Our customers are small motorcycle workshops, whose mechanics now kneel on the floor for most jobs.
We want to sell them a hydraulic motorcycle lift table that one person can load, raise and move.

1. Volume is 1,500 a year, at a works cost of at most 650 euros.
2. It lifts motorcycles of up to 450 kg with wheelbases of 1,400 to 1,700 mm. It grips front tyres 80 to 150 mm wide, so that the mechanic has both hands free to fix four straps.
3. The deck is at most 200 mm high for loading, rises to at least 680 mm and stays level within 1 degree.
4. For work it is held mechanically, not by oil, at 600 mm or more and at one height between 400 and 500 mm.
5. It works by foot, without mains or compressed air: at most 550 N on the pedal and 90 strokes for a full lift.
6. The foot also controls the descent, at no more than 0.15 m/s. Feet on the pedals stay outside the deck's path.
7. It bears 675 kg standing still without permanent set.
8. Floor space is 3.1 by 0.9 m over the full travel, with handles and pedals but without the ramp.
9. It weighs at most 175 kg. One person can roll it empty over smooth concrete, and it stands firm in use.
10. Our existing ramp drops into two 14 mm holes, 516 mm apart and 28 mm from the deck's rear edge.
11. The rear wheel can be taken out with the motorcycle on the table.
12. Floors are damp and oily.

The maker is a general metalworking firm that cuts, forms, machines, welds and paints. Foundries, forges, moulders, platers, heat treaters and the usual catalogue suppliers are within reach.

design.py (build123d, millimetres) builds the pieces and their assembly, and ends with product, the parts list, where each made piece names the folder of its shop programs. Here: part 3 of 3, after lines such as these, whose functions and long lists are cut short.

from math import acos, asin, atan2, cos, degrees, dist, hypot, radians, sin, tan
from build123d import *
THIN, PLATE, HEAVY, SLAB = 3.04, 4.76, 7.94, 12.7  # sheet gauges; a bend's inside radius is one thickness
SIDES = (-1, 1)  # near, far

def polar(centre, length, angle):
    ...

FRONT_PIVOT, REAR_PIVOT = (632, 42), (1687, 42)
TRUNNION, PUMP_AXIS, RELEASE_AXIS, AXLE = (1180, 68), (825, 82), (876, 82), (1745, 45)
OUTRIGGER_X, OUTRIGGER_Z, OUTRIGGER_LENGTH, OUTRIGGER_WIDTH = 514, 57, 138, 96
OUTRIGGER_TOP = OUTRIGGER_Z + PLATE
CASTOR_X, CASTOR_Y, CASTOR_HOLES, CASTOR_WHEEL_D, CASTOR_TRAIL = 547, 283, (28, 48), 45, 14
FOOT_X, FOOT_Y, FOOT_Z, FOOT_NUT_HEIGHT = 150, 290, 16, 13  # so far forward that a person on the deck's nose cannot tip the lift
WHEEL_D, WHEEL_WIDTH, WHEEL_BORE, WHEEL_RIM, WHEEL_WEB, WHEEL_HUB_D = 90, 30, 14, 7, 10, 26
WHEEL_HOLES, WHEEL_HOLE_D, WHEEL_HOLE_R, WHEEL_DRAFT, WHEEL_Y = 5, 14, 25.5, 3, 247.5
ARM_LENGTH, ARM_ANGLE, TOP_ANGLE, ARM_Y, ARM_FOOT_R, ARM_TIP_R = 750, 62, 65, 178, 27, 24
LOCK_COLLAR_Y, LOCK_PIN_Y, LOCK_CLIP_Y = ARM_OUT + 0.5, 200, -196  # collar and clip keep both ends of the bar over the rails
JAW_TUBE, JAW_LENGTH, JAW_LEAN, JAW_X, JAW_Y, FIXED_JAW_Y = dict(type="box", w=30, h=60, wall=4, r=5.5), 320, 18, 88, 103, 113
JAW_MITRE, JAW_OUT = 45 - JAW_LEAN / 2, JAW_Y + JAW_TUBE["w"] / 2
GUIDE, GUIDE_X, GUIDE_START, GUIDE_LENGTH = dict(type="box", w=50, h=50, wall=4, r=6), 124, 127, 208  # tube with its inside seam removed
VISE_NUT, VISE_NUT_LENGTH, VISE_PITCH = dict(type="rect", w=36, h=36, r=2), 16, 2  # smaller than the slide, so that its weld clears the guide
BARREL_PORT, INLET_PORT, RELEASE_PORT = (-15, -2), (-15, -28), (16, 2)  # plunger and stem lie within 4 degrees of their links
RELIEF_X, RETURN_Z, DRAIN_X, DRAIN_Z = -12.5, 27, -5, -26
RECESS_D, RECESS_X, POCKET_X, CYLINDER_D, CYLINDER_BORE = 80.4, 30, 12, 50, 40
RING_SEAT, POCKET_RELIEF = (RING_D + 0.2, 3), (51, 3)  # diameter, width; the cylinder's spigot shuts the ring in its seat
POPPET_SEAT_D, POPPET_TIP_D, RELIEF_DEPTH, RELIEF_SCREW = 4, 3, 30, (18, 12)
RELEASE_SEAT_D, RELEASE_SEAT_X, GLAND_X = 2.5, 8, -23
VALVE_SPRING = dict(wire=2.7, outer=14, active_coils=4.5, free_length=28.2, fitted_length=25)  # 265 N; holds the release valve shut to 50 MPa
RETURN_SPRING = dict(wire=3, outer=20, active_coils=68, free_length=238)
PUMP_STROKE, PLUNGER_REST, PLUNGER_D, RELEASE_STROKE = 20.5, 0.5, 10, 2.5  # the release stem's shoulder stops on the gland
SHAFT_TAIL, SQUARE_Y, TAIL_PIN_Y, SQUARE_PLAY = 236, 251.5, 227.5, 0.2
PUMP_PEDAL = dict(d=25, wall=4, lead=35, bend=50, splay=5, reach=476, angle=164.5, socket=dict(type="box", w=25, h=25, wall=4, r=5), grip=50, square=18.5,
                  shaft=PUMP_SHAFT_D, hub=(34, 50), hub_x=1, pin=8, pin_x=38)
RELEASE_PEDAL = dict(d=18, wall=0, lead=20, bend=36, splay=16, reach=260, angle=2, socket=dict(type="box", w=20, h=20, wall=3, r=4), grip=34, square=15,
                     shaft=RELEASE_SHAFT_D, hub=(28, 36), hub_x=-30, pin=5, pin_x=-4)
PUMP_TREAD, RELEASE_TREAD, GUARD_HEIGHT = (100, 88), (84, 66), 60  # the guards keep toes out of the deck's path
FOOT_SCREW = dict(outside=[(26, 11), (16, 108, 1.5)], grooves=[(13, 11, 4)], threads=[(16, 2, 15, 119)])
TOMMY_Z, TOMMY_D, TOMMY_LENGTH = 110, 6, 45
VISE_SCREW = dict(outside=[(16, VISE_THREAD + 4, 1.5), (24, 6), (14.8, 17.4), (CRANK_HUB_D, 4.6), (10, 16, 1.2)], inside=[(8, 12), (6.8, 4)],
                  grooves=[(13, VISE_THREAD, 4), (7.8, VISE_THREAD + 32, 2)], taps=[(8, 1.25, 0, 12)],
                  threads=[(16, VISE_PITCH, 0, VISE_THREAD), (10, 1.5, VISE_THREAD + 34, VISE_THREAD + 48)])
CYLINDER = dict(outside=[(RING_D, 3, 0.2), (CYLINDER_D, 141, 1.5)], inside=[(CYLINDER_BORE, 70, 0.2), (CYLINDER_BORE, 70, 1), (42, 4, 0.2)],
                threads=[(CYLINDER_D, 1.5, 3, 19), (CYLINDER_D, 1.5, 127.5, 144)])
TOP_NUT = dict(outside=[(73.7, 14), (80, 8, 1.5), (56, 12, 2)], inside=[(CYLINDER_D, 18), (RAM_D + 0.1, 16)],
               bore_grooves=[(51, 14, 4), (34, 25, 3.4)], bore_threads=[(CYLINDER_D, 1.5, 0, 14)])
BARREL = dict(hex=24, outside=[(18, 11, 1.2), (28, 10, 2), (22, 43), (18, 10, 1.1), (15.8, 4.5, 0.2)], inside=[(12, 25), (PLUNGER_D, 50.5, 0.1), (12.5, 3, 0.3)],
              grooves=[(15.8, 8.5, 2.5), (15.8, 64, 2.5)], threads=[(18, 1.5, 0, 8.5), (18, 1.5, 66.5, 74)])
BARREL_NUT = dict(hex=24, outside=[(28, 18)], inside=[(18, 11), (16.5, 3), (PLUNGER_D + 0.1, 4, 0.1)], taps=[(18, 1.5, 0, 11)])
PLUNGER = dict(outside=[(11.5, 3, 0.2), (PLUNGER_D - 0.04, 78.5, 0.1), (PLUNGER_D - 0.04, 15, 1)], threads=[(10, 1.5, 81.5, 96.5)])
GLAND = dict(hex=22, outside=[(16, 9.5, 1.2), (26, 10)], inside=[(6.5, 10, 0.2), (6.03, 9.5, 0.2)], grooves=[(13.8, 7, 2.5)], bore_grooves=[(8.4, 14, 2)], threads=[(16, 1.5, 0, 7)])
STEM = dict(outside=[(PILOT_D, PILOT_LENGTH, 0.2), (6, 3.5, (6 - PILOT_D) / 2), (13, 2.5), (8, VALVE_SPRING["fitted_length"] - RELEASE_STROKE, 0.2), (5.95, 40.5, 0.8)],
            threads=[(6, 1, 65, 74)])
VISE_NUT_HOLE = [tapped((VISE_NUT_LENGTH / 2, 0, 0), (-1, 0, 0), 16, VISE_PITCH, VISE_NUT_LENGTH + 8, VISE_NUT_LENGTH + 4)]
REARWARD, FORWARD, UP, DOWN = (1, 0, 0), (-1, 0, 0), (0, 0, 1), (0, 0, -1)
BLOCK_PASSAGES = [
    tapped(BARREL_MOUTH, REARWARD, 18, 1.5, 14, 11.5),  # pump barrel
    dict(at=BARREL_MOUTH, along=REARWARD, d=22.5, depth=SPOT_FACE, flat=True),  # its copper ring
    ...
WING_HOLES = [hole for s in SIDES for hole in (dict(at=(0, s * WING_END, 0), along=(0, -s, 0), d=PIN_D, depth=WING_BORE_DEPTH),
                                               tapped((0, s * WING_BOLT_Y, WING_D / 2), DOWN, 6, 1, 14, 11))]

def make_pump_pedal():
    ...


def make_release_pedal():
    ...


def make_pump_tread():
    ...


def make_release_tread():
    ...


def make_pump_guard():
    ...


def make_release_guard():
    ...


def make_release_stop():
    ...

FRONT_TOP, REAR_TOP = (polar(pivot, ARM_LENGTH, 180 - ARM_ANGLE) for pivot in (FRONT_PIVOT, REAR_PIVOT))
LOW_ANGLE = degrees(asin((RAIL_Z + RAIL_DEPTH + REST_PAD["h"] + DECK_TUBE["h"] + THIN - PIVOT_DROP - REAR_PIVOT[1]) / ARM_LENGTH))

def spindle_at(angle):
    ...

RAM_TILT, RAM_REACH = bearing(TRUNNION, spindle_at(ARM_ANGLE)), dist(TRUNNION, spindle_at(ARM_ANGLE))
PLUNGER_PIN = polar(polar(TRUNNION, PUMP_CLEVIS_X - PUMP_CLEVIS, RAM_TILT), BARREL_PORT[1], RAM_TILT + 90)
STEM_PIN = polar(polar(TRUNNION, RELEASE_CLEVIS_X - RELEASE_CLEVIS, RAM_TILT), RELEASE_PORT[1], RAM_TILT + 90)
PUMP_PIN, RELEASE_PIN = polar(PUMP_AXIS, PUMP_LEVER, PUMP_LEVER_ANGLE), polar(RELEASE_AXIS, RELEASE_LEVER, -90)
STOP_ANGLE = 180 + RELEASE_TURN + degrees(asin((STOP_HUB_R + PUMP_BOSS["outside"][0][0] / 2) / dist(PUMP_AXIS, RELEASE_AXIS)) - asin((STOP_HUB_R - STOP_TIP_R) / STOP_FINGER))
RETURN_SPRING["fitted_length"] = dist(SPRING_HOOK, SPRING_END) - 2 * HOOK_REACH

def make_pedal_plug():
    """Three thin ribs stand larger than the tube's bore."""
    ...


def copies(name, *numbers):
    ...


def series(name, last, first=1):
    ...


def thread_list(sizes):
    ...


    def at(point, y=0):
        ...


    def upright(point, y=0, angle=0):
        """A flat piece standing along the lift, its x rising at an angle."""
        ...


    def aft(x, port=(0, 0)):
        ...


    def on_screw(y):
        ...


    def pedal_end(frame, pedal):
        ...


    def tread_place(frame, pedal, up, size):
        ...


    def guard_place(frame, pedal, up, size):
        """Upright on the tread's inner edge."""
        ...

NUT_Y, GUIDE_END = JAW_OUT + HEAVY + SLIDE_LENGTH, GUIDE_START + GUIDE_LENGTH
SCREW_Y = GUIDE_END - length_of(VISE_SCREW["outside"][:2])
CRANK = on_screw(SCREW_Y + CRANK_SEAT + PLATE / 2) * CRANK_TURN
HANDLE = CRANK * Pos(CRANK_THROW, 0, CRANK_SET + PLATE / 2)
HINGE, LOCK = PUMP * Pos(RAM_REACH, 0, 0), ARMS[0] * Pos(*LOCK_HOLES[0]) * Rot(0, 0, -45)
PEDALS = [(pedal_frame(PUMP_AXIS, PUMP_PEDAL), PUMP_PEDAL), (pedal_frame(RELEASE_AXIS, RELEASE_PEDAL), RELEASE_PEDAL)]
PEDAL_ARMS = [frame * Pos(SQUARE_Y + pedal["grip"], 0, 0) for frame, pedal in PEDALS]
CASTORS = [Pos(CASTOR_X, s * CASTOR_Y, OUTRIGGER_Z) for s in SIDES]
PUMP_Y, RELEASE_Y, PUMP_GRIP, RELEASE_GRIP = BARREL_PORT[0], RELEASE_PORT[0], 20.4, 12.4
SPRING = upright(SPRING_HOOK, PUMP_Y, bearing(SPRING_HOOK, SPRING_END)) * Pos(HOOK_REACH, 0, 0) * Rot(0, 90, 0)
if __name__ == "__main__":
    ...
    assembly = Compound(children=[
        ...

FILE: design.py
        upright(RELEASE_AXIS, SLAB / 2 - SQUARE_Y, STOP_ANGLE) * make_release_stop(),  # Release stop-1
        PEDAL_ARMS[0] * make_pump_pedal(),  # Pump pedal-1
        PEDAL_ARMS[1] * make_release_pedal(),  # Release pedal-1
        pedal_end(*PEDALS[0]) * Pos(0, 0, -11) * make_pedal_plug(),  # Pedal plug-1
        tread_place(*PEDALS[0], 1, PUMP_TREAD) * make_pump_tread(),  # Pump tread-1
        tread_place(*PEDALS[1], -1, RELEASE_TREAD) * make_release_tread(),  # Release tread-1
        guard_place(*PEDALS[0], 1, PUMP_TREAD) * make_pump_guard(),  # Pump guard-1
        guard_place(*PEDALS[1], -1, RELEASE_TREAD) * make_release_guard(),  # Release guard-1
    ])

    BLACK, ZINC, YELLOW, BRIGHT = "#161618 paint", "zinc steel", "#c9bd78 steel", "steel"
    FLAKE, BLACK_FLAKE = "zinc flake steel", "#262628 zinc flake steel"  # for hardened clips, pins and socket screws, which plating would embrittle
    S235, S355, FREE, C45, ALLOY = "mild steel S235", "structural steel S355", "free-cutting steel 11SMnPb30", "steel C45", "alloy steel 42CrMo4"

    def made(material, finish, *names):
        return {name: {"folder": name.lower().replace(" ", "_"), "material": material, "finish": finish} for name in names}

    def bought(name, finish=ZINC, material="steel", **more):
        return {"bought": name, "finish": finish, "material": material, **more}

    def standard(finish, sizes):
        return {name: bought(size, finish) for name, size in sizes.items()}

    def thread(male, d, pitch, start, end):
        return [{"male": male, "d": d, "pitch": pitch, "from": start, "to": end}]

    def tap_list(holes):
        return [t for h in holes if "tap" in h for t in thread(False, h["tap"], h["pitch"], h["at"], Vector(h["at"]) + Vector(h["along"]) * h["tap_depth"])]

    CASTOR = "swivel castor 45 mm, plate 43 x 63, 75 kg"  # the castors carry the empty lift; the feet take the load
    pieces = {
        **made(S235, BLACK, "Front plate", "Front bar", "Front gusset", "Spring tab", "Rear tie", "Outrigger", "Foot bracket", "Outrigger gusset", "Flange prop",
               "Seat block", "Pump boss", "Release boss", "Cross brace", "Diagonal", "Deck plate", "Deck rib", "Vise rib", "Spine", "Window bar",
               "Rest pad", "Panel", "Panel bar", "Wheel stop", "Left jaw tube", "Right jaw tube", "Driven jaw tube", "Nut plate", "Guide",
               "Guide cap", "Crank boss", "Slide", "Vise nut", "Reservoir", "Push rib", "Release lever", "Release link",
               "Pump tread", "Release tread", "Pump guard", "Release guard", "Seat gusset", "Lock collar", "Release hub"),
        # The rails are of the cold-forming grade S355MC, which bends at one thickness
        **made(S355, BLACK, "Near rail", "Far rail", "Seat socket", "Seat stiffener", "Stub axle", "Front arm plate", "Rear arm plate", "Arm tube",
               "Heel tube", "Pivot block", "Deck rail", "Lug", "Jaw foot", "Post foot", "Post", "Jaw flange", "Pivot boss", "Spindle boss", "Pump hub", "Release stop",
               "Ram socket", "Push plate", "Hinge tube", "Pump lever", "Pump link", "Pump socket", "Release socket", "Pump pedal", "Release pedal"),
        **made(ALLOY, BLACK, "Lock bar"),
        **made(ALLOY, "blackened steel", "Pump shaft", "Release shaft"),
        **made("ductile iron", BLACK, "Valve block"),
        **made(C45, BLACK, "Top nut", "Barrel"),
        **made(C45, YELLOW, "Lower bush", "Upper bush", "Spindle", "Vise screw"),
        **made(C45, "blackened steel", "Trunnion pin", "Barrel nut", "Gland"),
        **made(C45, BRIGHT, "Cylinder"),
        **made(C45, "chrome", "Ram"),
        **made(ALLOY, "chrome", "Plunger"),
        **made(ALLOY, BRIGHT, "Poppet", "Stem"),
        **made(FREE, ZINC, "Foot screw"),
        **made(S355, ZINC, "U bolt"),
        **made(S355, YELLOW, "Crank"),
        **made("cast iron", BLACK, "Wheel"),
        **made("spring steel", BRIGHT, "Check spring", "Valve spring", "Relief spring"),
        **made("spring steel", "blackened steel", "Return spring"),
        **made("rubber NBR", "black rubber", "Jaw pad", "Filler plug"),
        **made("acetal (POM)", "black plastic", "Grip"),
        **made("LDPE", "#d81e28 plastic", "Relief cap"),
        **standard(ZINC, {
            "Castor bolt": "ISO4017 M6x16", "Castor nut": "ISO4032 M6", "Pivot washer": "ISO7089 M12",
            "Lower bolt": "ISO4017 M12x70", "Upper bolt": "ISO4017 M12x40", "Pivot nut": "ISO4032 M12", "U bolt nut": "ISO4032 M8",
            "Deck washer": "ISO7089 M10", "Stop bolt": "ISO4017 M10x20", "Foot bolt": "ISO4017 M10x25", "Rib bolt": "ISO4017 M10x65",
            "Deck nut": "ISO4032 M10", "Flange bolt": "ISO4017 M6x20", "Bottom plug": "ISO4017 M6x8",
            "Lock bolt": "ISO4017 M8x12", "Crank washer": "ISO7089 M10", "Crank nut": "ISO7040 M10", "Grip nut": "ISO4032 M8",
            "Spindle screw": "ISO4017 M8x45", "Spindle nut": "ISO7040 M8"}),
        **standard(FLAKE, {"Wheel clip": "DIN6799 12", "Pump clip": "DIN6799 8", "Release clip": "DIN6799 4"}),
        **standard(BLACK_FLAKE, {"Grip screw": "ISO4762 M8x80", "Inlet plug": "ISO4762 M8x16"}),
        **{name: {"bought": size} for name, size in {
            "Ball": "BALL 5", "Rod seal": "ORING 29.5x2.5", "Ram seal": "ORING 35x3", "Plunger seal": "ORING 10x1.5", "Stem seal": "ORING 5.5x1.5"}.items()},
        # Pad screws clamp rubber and wing bolts bear on their tips, so neither keeps a preload: both come with adhesive on the thread
        "Pad screw": bought("ISO7045 M4x8 with thread lock patch", YELLOW),
        "Wing bolt": bought("ISO4017 M6x12 with thread lock patch"),
        "Foot nut": bought("weld nut DIN 929 M16", BLACK, S235, threads=thread(False, 16, 2, [0, 0, 0], [0, 0, FOOT_NUT_HEIGHT])),
        "Castor plate": bought(CASTOR), "Castor fork": bought(CASTOR), "Castor wheel": bought(CASTOR, "black plastic", "PA6"),
        "Tommy bar": bought("spring pin ISO 8752 6x45"),
        "Lock washer": bought("spring lock washer DIN 127 12"),
        "Shaft pin": bought("spring pin ISO 8752 5x32", BLACK_FLAKE),
        "Pedal pin": bought("spring pin ISO 8752 5x24", BLACK_FLAKE),
        "Hub pin": bought("spring pin ISO 8752 8x32", BLACK_FLAKE),
        "Lock pin": bought("spring pin ISO 8752 4x30", BLACK_FLAKE),
        "Lock clip": bought("R-clip 3x65", BLACK_FLAKE, "spring steel", flexible=True),
        "Strainer": bought("push-in mesh strainer 5x20, 100 mesh", "brass", "brass C260", flexible=True),
        "Tube plug": bought("ribbed tube plug 60x30", "black plastic", "LDPE", flexible=True),
        "Pedal plug": bought("ribbed tube plug 25", "black plastic", "LDPE", flexible=True),
        "Stop washer": bought("large washer DIN 9021 8.4"),
        "Cylinder ring": bought("nylon sealing ring 40x47x1.5", "white plastic", "PA6"),
        "Reservoir ring": bought("nylon sealing ring 74x80x1.5", "black plastic", "PA6"),
        "Backup ring": bought("split PTFE back-up ring 35x40x1.4", "white plastic", "PTFE", flexible=True),
        "Plunger ring": bought("split PTFE back-up ring 10x12.5x1", "white plastic", "PTFE", flexible=True),
        "Plug ring": bought("copper sealing ring DIN 7603 8x12x1", "copper", "copper"),
        "Bottom ring": bought("copper sealing ring DIN 7603 6x10x1", "copper", "copper"),
        "Barrel ring": bought("copper sealing ring DIN 7603 18x22x1.5", "copper", "copper"),
        "Gland ring": bought("copper sealing ring DIN 7603 16x20x1.5", "copper", "copper"),
        "Relief screw": bought("hexagon socket set screw M18x1.5x12", threads=thread(True, RELIEF_SCREW[0], 1.5, [0, 0, 0], [0, 0, -RELIEF_SCREW[1]])),
        "Hollow screw": bought("hollow lock screw M8x5", threads=thread(True, 8, 1.25, [0, 0, 0], [0, 0, 5])),
        "Pump clevis": bought("clevis DIN 71752 G10x20", "blackened steel", threads=thread(False, 10, 1.5, [0, 0, 0], [0, 0, 20])),
        "Release clevis": bought("clevis DIN 71752 G6x24", "blackened steel", threads=thread(False, 6, 1, [0, 0, 0], [0, 0, 12])),
        "Pump pin": bought("grooved clevis pin 10x23"), "Release pin": bought("grooved clevis pin 6x15"),
    }
    for name, sizes in {"Foot screw": FOOT_SCREW, "Vise screw": VISE_SCREW, "Cylinder": CYLINDER, "Top nut": TOP_NUT, "Barrel": BARREL,
                        "Barrel nut": BARREL_NUT, "Plunger": PLUNGER, "Gland": GLAND, "Stem": STEM}.items():
        pieces[name]["threads"] = thread_list(sizes)
    pieces["Relief cap"]["flexible"] = True
    pieces["Vise nut"]["threads"] = tap_list(VISE_NUT_HOLE)
    pieces["Valve block"]["threads"] = tap_list(BLOCK_PASSAGES + WING_HOLES) + thread(False, CYLINDER_D, 1.5, [RECESS_X, 0, 0], [POCKET_X + RING_SEAT[1] + POCKET_RELIEF[1], 0, 0])

    def one(*names):
        return [f"{name}-1" for name in names]

    def joined(how, firsts, seconds):
        """Each of the first copies with each of the second."""
        return [[a, b, how] for a in firsts for b in seconds]

    def paired(how, firsts, seconds):
        return [[a, b, how] for a, b in zip(firsts, seconds)]

    def put(names, way, travel):
        return {"put": names, "from": list(way), "travel": travel}

    def each_side(names, way, travel):
        """Copies that alternate near and far, each coming from outside (1) or from the middle (-1)."""
        return [put(names[k::2], (0, way * s, 0), travel) for k, s in enumerate(SIDES)]

    def group(name, *steps):
        return {"group": name, "steps": list(steps)}

    def hinge(name, on, moves, point, axis=(0, 1, 0), **more):
        return {"name": name, "type": "hinge", "on": on, "moves": moves, "at": list(point), "axis": list(axis), **more}

    def slide(name, on, moves, point, axis, travel, **more):
        return {**hinge(name, on, moves, point, axis, range=travel, **more), "type": "slide"}

    NEAR, FAR = (0, -1, 0), (0, 1, 0)
    AFT, FORE, RISE, LEAN = (Vector(at(polar((0, 0), 1, angle))) for angle in (RAM_TILT, RAM_TILT + 180, RAM_TILT + 90, 90 + JAW_LEAN))
    ARM_BACK = Vector(at(polar((0, 0), 1, 90 - ARM_ANGLE)))
    RAILS = one("Near rail", "Far rail")
    ARM_PLATES = [series("Front arm plate", 2), series("Rear arm plate", 2)]
    ARM_TUBES = [[f"Heel tube-{k}", f"Arm tube-{k}"] for k in (1, 2)]
    ARM_WEBS = [ARM_TUBES[k] + copies("Diagonal", 2 * k + 1, 2 * k + 2) + copies("Cross brace", k + 1) for k in (0, 1)]
    ARM_BLOCKS = [copies("Pivot block", 2 * k + 1, 2 * k + 2) for k in (0, 1)]
    ARM_BOSSES = [[], series("Spindle boss", 2)]
    CLIP_WAY, CLIP_OUT = Plane(LOCK).x_dir, 80
    JAW_TUBES = ["Left jaw tube-1", "Right jaw tube-1", "Right jaw tube-2", "Driven jaw tube-1"]

    LOW, VISE_OPEN, VISE_TRAVEL, BAR_OUT = LOW_ANGLE - ARM_ANGLE, JAW_OUT + HEAVY - GUIDE_START, NUT_Y - SCREW_Y, 620
    FOOT_UP, FOOT_DOWN = (180 * mm for mm in (FOOT_Z + FOOT_SCREW["outside"][0][1] + FOOT_NUT_HEIGHT - OUTRIGGER_Z, FOOT_Z + TOMMY_Z - TOMMY_D / 2 - OUTRIGGER_TOP))
    STIFFENERS = [*series("Deck rib", 3), *series("Vise rib", 3), "Spine-1", *series("Window bar", 2), "Panel bar-8"]
    VISE_BOLTS = series("Stop bolt", 2) + series("Foot bolt", 4) + series("Rib bolt", 4)
    CRANK_RATIO = -VISE_PITCH / 360

    bodies = {
        "base": RAILS,
        **{name: ARM_PLATES[k] + ARM_WEBS[k] + ARM_BLOCKS[k] + ARM_BOSSES[k] for k, name in enumerate(("front arm", "rear arm"))},
        "lock bar": one("Lock bar", "Lock collar", "Lock pin"),
        "lock clip": one("Lock clip"),
        "deck": [*one("Deck plate", "Panel", "Wheel stop", "Jaw foot", "Post foot", "Post", "Guide", "Guide cap", "Crank boss"), *JAW_TUBES[:2],
                 *series("Deck rail", 2), *STIFFENERS, *series("Lug", 4), *series("Rest pad", 4), *series("Panel bar", 7),
                 *series("U bolt", 4), *series("U bolt nut", 16), *series("Deck washer", 14), *VISE_BOLTS, *series("Deck nut", 10),
                 *series("Upper bush", 4), *series("Upper bolt", 4), *series("Pivot washer", 8, 5), *series("Lock washer", 8, 5), *series("Pivot nut", 8, 5),
                 *series("Tube plug", 2), *series("Jaw pad", 2), *series("Pad screw", 12)],
        "jaw": [*JAW_TUBES[2:], *one("Nut plate", "Jaw flange", "Slide", "Vise nut"), *series("Flange bolt", 4),
                *series("Tube plug", 4, 3), *series("Jaw pad", 4, 3), *series("Pad screw", 24, 13)],
        "crank": [*one("Vise screw", "Stop washer", "Lock bolt", "Crank", "Crank washer", "Crank nut", "Grip screw"), *series("Grip nut", 2)],
        "grip": one("Grip"),
        "pump": [*one("Valve block", "Cylinder ring", "Cylinder", "Reservoir", "Filler plug", "Top nut", "Rod seal", "Plug ring", "Inlet plug", "Hollow screw", "Poppet",
                      "Relief spring", "Relief screw", "Relief cap", "Barrel ring", "Barrel", "Plunger seal", "Plunger ring", "Barrel nut", "Valve spring", "Gland ring",
                      "Gland", "Stem seal", "Strainer"),
                 *[copy for name in ("Trunnion pin", "Wing bolt", "Reservoir ring", "Ball", "Check spring", "Bottom ring", "Bottom plug") for copy in series(name, 2)]],
        "ram": [*one("Ram", "Ram seal", "Backup ring", "Ram socket", "Push plate", "Hinge tube", "Spindle", "Spindle screw", "Spindle nut"), "Lock bolt-2", *series("Push rib", 2)],
        "plunger": [*one("Plunger", "Pump clevis"), "Pump pin-2", "Pump clip-2"],
        "stem": [*one("Stem", "Release clevis"), "Release pin-2", "Release clip-2"],
        "pump pedal": [*one("Pump shaft", "Pump hub", "Hub pin", "Pump socket", "Pump pedal", "Pump tread", "Pump guard", "Pedal plug", "Pump pin", "Pump clip", "Shaft pin", "Pedal pin"), *series("Pump lever", 2)],
        "release pedal": [*one("Release shaft", "Release hub", "Release socket", "Release stop", "Release pedal", "Release tread", "Release guard", "Release lever", "Release pin", "Release clip"),
                          *copies("Shaft pin", 2, 3), "Pedal pin-2"],
        "pump link": one("Pump link"),
        "release link": one("Release link"),
        **{f"{name} {k}": [f"{piece}-{k}" for piece in parts] for k in (1, 2) for name, parts in
           (("wheel", ["Wheel"]), ("castor", ["Castor fork"]), ("castor wheel", ["Castor wheel"]), ("foot", ["Foot screw", "Tommy bar"]))},
    }

    # The welds are MIG. Anaerobic sealant seals and locks the relief screw, and locks the hollow screw, both clevises
    joins = [
        *joined("weld", RAILS, series("Front plate", 2) + series("Front bar", 2) + one("Rear tie")), *joined("weld", one("Front bar"), one("Spring tab")),
        *paired("weld", series("Front bar", 2), series("Front plate", 2)), *paired("weld", RAILS * 2, series("Front gusset", 4)),
        *[join for name in ("Foot bracket", "Outrigger", "Seat socket", "Seat gusset", "Seat block", "Stub axle") for join in paired("weld", RAILS, series(name, 2))],
        *paired("weld", copies("Front bar", 1, 1, 2, 2), series("Front gusset", 4)), *joined("weld", one("Near rail"), one("Pump boss", "Release boss")),
        *[join for k in (0, 1) for name, other in (("Outrigger gusset", "Outrigger"), ("Seat stiffener", "Seat socket"))
          for join in joined("weld", [RAILS[k], f"{other}-{k + 1}"], copies(name, 2 * k + 1, 2 * k + 2))],
        *paired("weld", RAILS * 2, series("Pivot boss", 4)), *paired("weld", series("Seat socket", 2), series("Seat gusset", 2)),
        *paired("weld", RAILS, series("Flange prop", 2)), *paired("weld", series("Outrigger gusset", 4), copies("Flange prop", 1, 1, 2, 2)),
        *[join for k in (0, 1) for join in joined("weld", [RAILS[k], f"Foot bracket-{k + 1}"], copies("Outrigger gusset", 2 * k + 5, 2 * k + 6))],
        *paired("weld", series("Foot bracket", 2), series("Foot nut", 2)), *paired("press", series("Tommy bar", 2), series("Foot screw", 2)),
        *[join for k in (0, 1) for join in joined("weld", ARM_PLATES[k], ARM_WEBS[k]) + paired("weld", ARM_PLATES[k], ARM_BLOCKS[k])],
        *paired("weld", ARM_PLATES[1], ARM_BOSSES[1]), *joined("press", one("Lock pin"), one("Lock bar", "Lock collar")),
        *paired("weld", copies("Diagonal", 1, 3), copies("Diagonal", 2, 4)), *paired("weld", copies("Diagonal", 2, 4), series("Cross brace", 2)),
        *joined("weld", one("Deck plate"), series("Deck rail", 2) + STIFFENERS + series("Lug", 4)), *joined("weld", series("Deck rail", 2), STIFFENERS[:6]),
        *paired("weld", series("Lug", 4), copies("Vise rib", 3, 3) + copies("Deck rib", 2, 2)), *paired("weld", series("Rest pad", 4), copies("Deck rail", 1, 2, 1, 2)),
        *joined("weld", one("Panel"), series("Panel bar", 7)), ["Panel-1", "Deck plate-1", "rests"],
        *paired("weld", JAW_TUBES[::2], JAW_TUBES[1::2]), *paired("press", series("Tube plug", 4), JAW_TUBES), ["Nut plate-1", JAW_TUBES[3], "weld"],
        *paired("weld", one("Jaw foot", "Post foot", "Post", "Guide", "Guide cap", "Jaw flange", "Slide"), one("Left jaw tube", "Post", "Guide", "Guide cap", "Crank boss", "Slide", "Vise nut")),
        ["Strainer-1", "Valve block-1", "press"],
        ["Relief cap-1", "Relief screw-1", "press"], ["Pedal plug-1", "Pump pedal-1", "press"], ["Filler plug-1", "Reservoir-1", "snap"],
        *joined("weld", one("Push plate"), one("Ram socket", "Hinge tube") + series("Push rib", 2)), *joined("weld", one("Ram socket"), series("Push rib", 2)),
        *joined("weld", one("Pump hub"), series("Pump lever", 2)), *paired("weld", one("Release hub", "Release socket"), one("Release lever", "Release stop")),
        *joined("press", one("Hub pin"), one("Pump shaft", "Pump hub")), *joined("press", ["Shaft pin-3"], one("Release shaft", "Release hub")),
        *[join for name in ("Pump", "Release") for join in joined("weld", one(f"{name} pedal"), one(f"{name} socket", f"{name} tread")) + joined("weld", one(f"{name} tread"), one(f"{name} guard"))],
        *[join for name in ("Shaft pin", "Pedal pin") for join in paired("press", series(name, 2), one("Pump shaft", "Release shaft"))],
    ]

    joints = [
        hinge("lift", "base", "rear arm", at(REAR_PIVOT), range=[LOW, TOP_ANGLE - ARM_ANGLE], holds_by=one("Stem", "Valve block"), after={"lock bar": BAR_OUT}),
        hinge("front arm", "base", "front arm", at(FRONT_PIVOT)),
        hinge("deck", "rear arm", "deck", at(REAR_TOP)),
        hinge("trunnion", "base", "pump", at(TRUNNION)),
        {**hinge("ram", "pump", "ram", at(TRUNNION), AFT), "type": "slide"},
        slide("plunger", "pump", "plunger", at(PLUNGER_PIN, PUMP_Y), AFT, [-PLUNGER_REST, PUMP_STROKE], holds_by="hand"),
        hinge("pump pedal", "base", "pump pedal", at(PUMP_AXIS), NEAR),
        hinge("pump link", "pump pedal", "pump link", at(PUMP_PIN, PUMP_Y)),
        slide("release", "pump", "stem", at(STEM_PIN, RELEASE_Y), FORE, [0, RELEASE_STROKE]),
        hinge("release pedal", "base", "release pedal", at(RELEASE_AXIS)),
        hinge("release link", "release pedal", "release link", at(RELEASE_PIN, RELEASE_Y)),
        slide("lock bar", "front arm", "lock bar", LOCK.position, FAR, [0, BAR_OUT], comes_out=True),
        slide("lock clip", "lock bar", "lock clip", (LOCK * Pos(0, 0, LOCK_CLIP_Y)).position, CLIP_WAY, [0, CLIP_OUT], loose=True),
        hinge("crank", "deck", "crank", CRANK.position, range=[VISE_TRAVEL / CRANK_RATIO, VISE_OPEN / CRANK_RATIO]),
        {**hinge("jaw", "deck", "jaw", on_screw(NUT_Y).position), "type": "slide"},
        hinge("grip", "crank", "grip", HANDLE.position),
        *[joint for k, s in zip((1, 2), SIDES) for joint in (
            hinge(f"wheel {k}", "base", f"wheel {k}", at(AXLE, s * (WHEEL_Y + WHEEL_WIDTH / 2))),
            hinge(f"castor {k}", "base", f"castor {k}", CASTORS[k - 1].position, UP),
            hinge(f"castor wheel {k}", f"castor {k}", f"castor wheel {k}", (CASTOR_X + CASTOR_TRAIL, s * CASTOR_Y, CASTOR_WHEEL_D / 2)),
            {**hinge(f"foot {k}", "base", f"foot {k}", (FOOT_X, s * FOOT_Y, OUTRIGGER_Z), DOWN), "type": "screw", "pitch": 2,
             "range": [FOOT_UP, FOOT_DOWN]})],
    ]

    def arm_group(k, name):
        return group(name, put(ARM_PLATES[k][:1], UP, 10), put(ARM_WEBS[k][:3], FAR, 50), *[put([copy], ARM_BACK, 50) for copy in ARM_WEBS[k][3:]],
                     put(ARM_PLATES[k][1:], FAR, 50), *each_side(ARM_BLOCKS[k], 1, 20), *[put([boss], ARM_BACK, 50) for boss in ARM_BOSSES[k]])

    def pivot_steps(first, bush, bolt):
        return [*each_side(series(bush, 4), -1, 60), *each_side(series("Pivot washer", first + 3, first), -1, 10), *each_side(series(bolt, 4), -1, 80)]

    def shaft_steps(name, pedal, hub_pin, turn, tail_pin):
        return [put([f"@{name.lower()} lever"], UP, 100), put(one(f"{name} shaft"), NEAR, 560),
                put([hub_pin], at(polar((0, 0), 1, pedal["angle"] + turn)), 40), put([tail_pin], at(polar((0, 0), 1, pedal["angle"])), 34)]

    def pad_steps(first, way):
        return [put(series("Jaw pad", first + 1, first), way, 20), put(series("Pad screw", 6 * first + 6, 6 * first - 5), way, 20),
                put(copies("Tube plug", first), REARWARD, 20), put(copies("Tube plug", first + 1), LEAN, 20)]

    def pedal_group(name, *more):
        return group(f"{name.lower()} pedal", put(one(f"{name} socket"), UP, 10), *more, put(one(f"{name} pedal"), NEAR, 20), put(one(f"{name} tread"), UP, 20), put(one(f"{name} guard"), UP, 20))

    def in_turn(names, way, travel):
        return [put([name], way, travel) for name in names]

    order = [
        put(one("Near rail"), UP, 10), put(series("Front plate", 2) + one("Rear tie"), FAR, 20), put(series("Front bar", 2), UP, 120),
        put(one("Spring tab") + copies("Front gusset", 1, 3), UP, 100), put(one("Far rail"), FAR, 40),
        put(copies("Front gusset", 2, 4), UP, 100), *each_side(series("Seat socket", 2), -1, 30), put(series("Seat stiffener", 4), UP, 60),
        put(series("Seat gusset", 2), UP, 40), *each_side(series("Pivot boss", 4), -1, 30),
        *each_side(series("Seat block", 2), 1, 40), *each_side(series("Stub axle", 2), 1, 40), put(one("Pump boss", "Release boss"), NEAR, 90),
        *each_side(series("Outrigger", 2) + series("Foot bracket", 2), 1, 40),
        put(copies("Outrigger gusset", 1, 2, 5, 6), NEAR, 110), put(copies("Outrigger gusset", 3, 4, 7, 8), FAR, 110),
        *each_side(series("Flange prop", 2), 1, 110), put(series("Foot nut", 2), DOWN, 30),
        group("pump lever", put(one("Pump hub"), UP, 10), put(copies("Pump lever", 1), NEAR, 40), put(copies("Pump lever", 2), FAR, 20)),
        group("release lever", put(one("Release hub"), UP, 10), put(one("Release lever"), FAR, 20)),
        # The release shaft is pinned first, while the pump shaft's place is still free for the anvil
        *shaft_steps("Release", RELEASE_PEDAL, "Shaft pin-3", 90, "Shaft pin-2"), *shaft_steps("Pump", PUMP_PEDAL, "Hub pin-1", -90, "Shaft pin-1"),
        *each_side(series("Wheel", 2), 1, 45), put(series("Wheel clip", 2), UP, 40),
        *[step for k in (1, 2) for step in (
            group(f"castor {k}", put([f"Castor {part}-{k}" for part in ("plate", "fork", "wheel")], UP, 10)), put([f"@castor {k}"], DOWN, 30))],
        put(series("Castor bolt", 8), DOWN, 60), put(series("Castor nut", 8), UP, 20),
        put(series("Foot screw", 2), DOWN, 110), put(series("Tommy bar", 2), polar((0, 0), 1, 55) + (0,), 50),

        group("pump", put(one("Valve block"), UP, 10), put(one("Strainer"), AFT, 30),
              *in_turn(["Ball-1", "Check spring-1", "Plug ring-1", "Inlet plug-1"], FORE, 40), *in_turn(["Ball-2", "Check spring-2", "Hollow screw-1"], AFT, 50),
              put(series("Bottom ring", 2), -RISE, 10), put(series("Bottom plug", 2), -RISE, 20),
              *in_turn(one("Poppet", "Relief spring", "Relief screw", "Relief cap"), RISE, 50),
              group("barrel", put(one("Barrel"), UP, 10), put(one("Plunger"), AFT, 130), *in_turn(one("Plunger seal", "Plunger ring"), FORE, 50)),
              group("gland", put(one("Gland"), UP, 10), put(one("Stem seal"), FORE, 20)),
              *in_turn(["Barrel ring-1", "@barrel", "Stem-1", "Valve spring-1", "Gland ring-1", "@gland", "Release clevis-1", "Barrel nut-1", "Pump clevis-1"], FORE, 80),
              group("ram", put(one("Ram"), UP, 10), put(one("Backup ring"), FORE, 20), put(one("Ram seal"), FORE, 20)),
              group("top nut", put(one("Top nut"), UP, 10), put(one("Rod seal"), AFT, 20)),
              *in_turn(["Cylinder ring-1", "Cylinder-1", "Reservoir ring-1", "Reservoir-1", "@ram", "Reservoir ring-2", "@top nut"], AFT, 190),
              put(one("Filler plug"), RISE, 20)),
        put(["@pump"], UP, 120), *each_side(series("Trunnion pin", 2), 1, 140), put(series("Wing bolt", 2), RISE, 30),
        put(one("Pump link"), DOWN, 40), put(one("Release link"), DOWN, 40),
        put(series("Pump pin", 2), NEAR, 30), put(series("Pump clip", 2), UP, 15), put(series("Release pin", 2), FAR, 30),
        put(series("Release clip", 2), UP, 15), put(one("Return spring"), UP, 40),

        arm_group(0, "front arm"), arm_group(1, "rear arm"), *in_turn(["@front arm", "@rear arm"], UP, 150),
        *pivot_steps(1, "Lower bush", "Lower bolt"), *each_side(series("Pivot washer", 12, 9), 1, 30),
        *each_side(series("Lock washer", 4), 1, 30), *each_side(series("Pivot nut", 4), 1, 30),
        group("push bracket", put(one("Push plate"), UP, 10), put(one("Ram socket"), FORE, 20), put(one("Hinge tube"), AFT, 20),
              put(copies("Push rib", 1), -RISE, 30), put(copies("Push rib", 2), RISE, 30)),
        put(["@push bracket"], AFT, 320), put(copies("Lock bolt", 2), RISE, 30), put(one("Spindle"), NEAR, 390),
        put(one("Spindle screw"), RISE, 60), put(one("Spindle nut"), -RISE, 15),

        group("deck", put(one("Deck plate"), UP, 10), put(series("Deck rail", 2), DOWN, 50), put(STIFFENERS[:6], DOWN, 60),
              put(STIFFENERS[6:], DOWN, 60), put(series("Lug", 4), DOWN, 70), put(series("Rest pad", 4), DOWN, 20)),
        put(["@deck"], UP, 80), *pivot_steps(5, "Upper bush", "Upper bolt"),
        *[{"put": series(name, 8, 5)[k::2], "path": [[0, out * s, 0], [0, 0, -60]]} for name, out in (("Lock washer", 17), ("Pivot nut", 14.5)) for k, s in enumerate(SIDES)],
        group("lock bar", put(one("Lock bar"), UP, 10), put(one("Lock collar"), FAR, 90), put(one("Lock pin"), CLIP_WAY, 40)),
        put(["@lock bar"], FAR, BAR_OUT), put(one("Lock clip"), CLIP_WAY, 40),
        group("U bolts", put(series("U bolt", 4), UP, 10), put(series("U bolt nut", 8), DOWN, 35)), put(["@U bolts"], UP, 40), put(series("U bolt nut", 16, 9), DOWN, 30),

        group("fixed jaw", put(one("Jaw foot"), UP, 10), put(JAW_TUBES[:1], UP, 20), put(JAW_TUBES[1:2], LEAN, 60), *pad_steps(1, NEAR)),
        group("moving jaw", put(JAW_TUBES[2:3], UP, 10), put(JAW_TUBES[3:], LEAN, 60), put(one("Nut plate"), LEAN, 260), *pad_steps(3, FAR)),
        group("slide", put(one("Slide"), UP, 10), put(one("Jaw flange"), FAR, 20), put(one("Vise nut"), NEAR, 20), put(one("Vise screw"), NEAR, 130),
              *in_turn(one("Stop washer", "Lock bolt"), FAR, 120)),
        group("vise", put(one("Post foot"), UP, 10), *in_turn(one("Post", "Guide"), LEAN, 40), *in_turn(one("Guide cap", "Crank boss"), NEAR, 20),
              put(["@slide"], FAR, 260), *in_turn(one("Crank", "Crank washer", "Crank nut"), NEAR, 30)),
        group("handle", put(one("Grip screw"), UP, 10), *in_turn(["Grip-1", "Grip nut-1"], FAR, 90)),
        put(one("Wheel stop"), UP, 30), put(["@vise"], UP, 60), put(["@fixed jaw"], UP, 60),
        put(series("Deck washer", 10), UP, 10), put(VISE_BOLTS, UP, 70), put(series("Deck washer", 14, 11), DOWN, 30), put(series("Deck nut", 10), DOWN, 70),
        put(["@moving jaw"], FAR, 40), *[{"put": series("Flange bolt", 4)[k::2], "path": [[0, -22, 0], ARM_BACK * -120 * s]} for k, s in enumerate(SIDES)],
        put(["@handle"], NEAR, 30), put(copies("Grip nut", 2), FAR, 14),
        group("panel", put(one("Panel"), UP, 10), put(series("Panel bar", 7), DOWN, 20)), put(["@panel"], UP, 40),
        pedal_group("Release", put(one("Release stop"), FAR, 20)), put(["@release pedal"], NEAR, 60), put(copies("Pedal pin", 2), at(polar((0, 0), -1, RELEASE_PEDAL["angle"])), 25),
        pedal_group("Pump"), put(["@pump pedal"], NEAR, 70), put(copies("Pedal pin", 1), at(polar((0, 0), 1, PUMP_PEDAL["angle"])), 30),
        put(one("Pedal plug"), Plane(pedal_end(*PEDALS[0])).z_dir, 50),
    ]

    product = {
        "name": "Motorcycle lift table", "yearly": 1500, "pieces": pieces, "bodies": bodies, "joins": joins, "joints": joints, "order": order,
        "loops": [{"between": between, "at": point, "axis": FAR} for between, point in (
            (["front arm", "deck"], at(FRONT_TOP)), (["ram", "rear arm"], at(spindle_at(ARM_ANGLE))),
            (["pump link", "plunger"], at(PLUNGER_PIN, PUMP_Y)), (["release link", "stem"], at(STEM_PIN, RELEASE_Y)))],
        "couples": [{"follows": "jaw", "drive": "crank", "ratio": CRANK_RATIO, "between": one("Vise nut", "Vise screw")}],
        "stops": [{"joint": joint, "at": value, "between": one(*between)} for joint, value, *between in (
            ("lift", LOW, "Rest pad", "Near rail"), ("lift", TOP_ANGLE - ARM_ANGLE, "Ram", "Top nut"),
            ("plunger", -PLUNGER_REST, "Plunger", "Barrel"), ("plunger", PUMP_STROKE, "Pump clevis", "Barrel nut"),
            ("release", 0, "Stem", "Valve block"), ("release", RELEASE_STROKE, "Stem", "Gland"),
            ("crank", VISE_TRAVEL / CRANK_RATIO, "Stop washer", "Vise nut"), ("crank", VISE_OPEN / CRANK_RATIO, "Jaw flange", "Guide"),
            ("foot 1", FOOT_UP, "Foot screw", "Foot nut"), ("foot 1", FOOT_DOWN, "Tommy bar", "Foot bracket"))],
        # The first spring returns the pump pedal and the second shuts the release valve; neither carries the deck
        "springs": [
            {"copy": "Return spring-1", "from": ["base", SPRING.position], "to": ["pump link", (SPRING * Pos(0, 0, RETURN_SPRING["fitted_length"])).position]},
            {"copy": "Valve spring-1", "from": ["pump", aft(GLAND_X, RELEASE_PORT).position], "to": ["stem", aft(GLAND_X + VALVE_SPRING["fitted_length"], RELEASE_PORT).position]}],
        "show": [{"move": {"lock clip": CLIP_OUT * clip, "lock bar": BAR_OUT * bar, "lift": LOW * down, "plunger": PUMP_STROKE * pump,
                           "release": RELEASE_STROKE * release, "crank": shut / CRANK_RATIO}, "seconds": seconds}
                 for clip, bar, down, pump, release, shut, seconds in (
                     (1, 0, 0, 0, 0, 0, 0.2), (1, 1, 0, 0, 0, 0, 0.4), (1, 1, 0, 0, 0.8, 0, 0.2), (1, 1, 1, 0, 0.8, 0, 1.3), (1, 1, 1, 0, 0, 40, 0.9),
                     *[(1, 1, k / 4, pump, 0, 40, 0.25 + 0.2 * pump) for k in (3, 2, 1, 0) for pump in (1, 0)], (1, 0, 0, 0, 0, 40, 0.4), (0, 0, 0, 0, 0, 40, 0.2))],
        "bends": [one("Lock clip", "Lock bar")],

        "carries": [{"on": one("Deck plate"), "newtons": 4400}],
        "spec": {
            "grams": 166000,
            "work": [{"drive": "crank", "by": "hand", "out": "jaw", "travel": 120, "newtons": 1000}, {"drive": "lift", "by": "fluid", "out": "ram", "travel": 95},
                     {"drive": "release", "by": "foot", "out": "release pedal", "travel": 2.8}],
            "loads": [{"in": copy, "bar": 460} for copy in one("Cylinder", "Barrel")]
                     + [{"on": copy, "newtons": newtons, "way": DOWN} for copy, newtons in (("Pump tread-1", 500), ("Release tread-1", 500), ("Panel-1", 2400))],
            "flows": [{"of": "hydraulic oil", "bar": 390, "in": aft(POCKET_X + 3).position, "out": aft(RECESS_X + 5, (RELEASE_PORT[0], DRAIN_Z)).position,
                       "open": {"release": RELEASE_STROKE}, "shut": {"release": 0}, "bore": 0.3}]},
    }
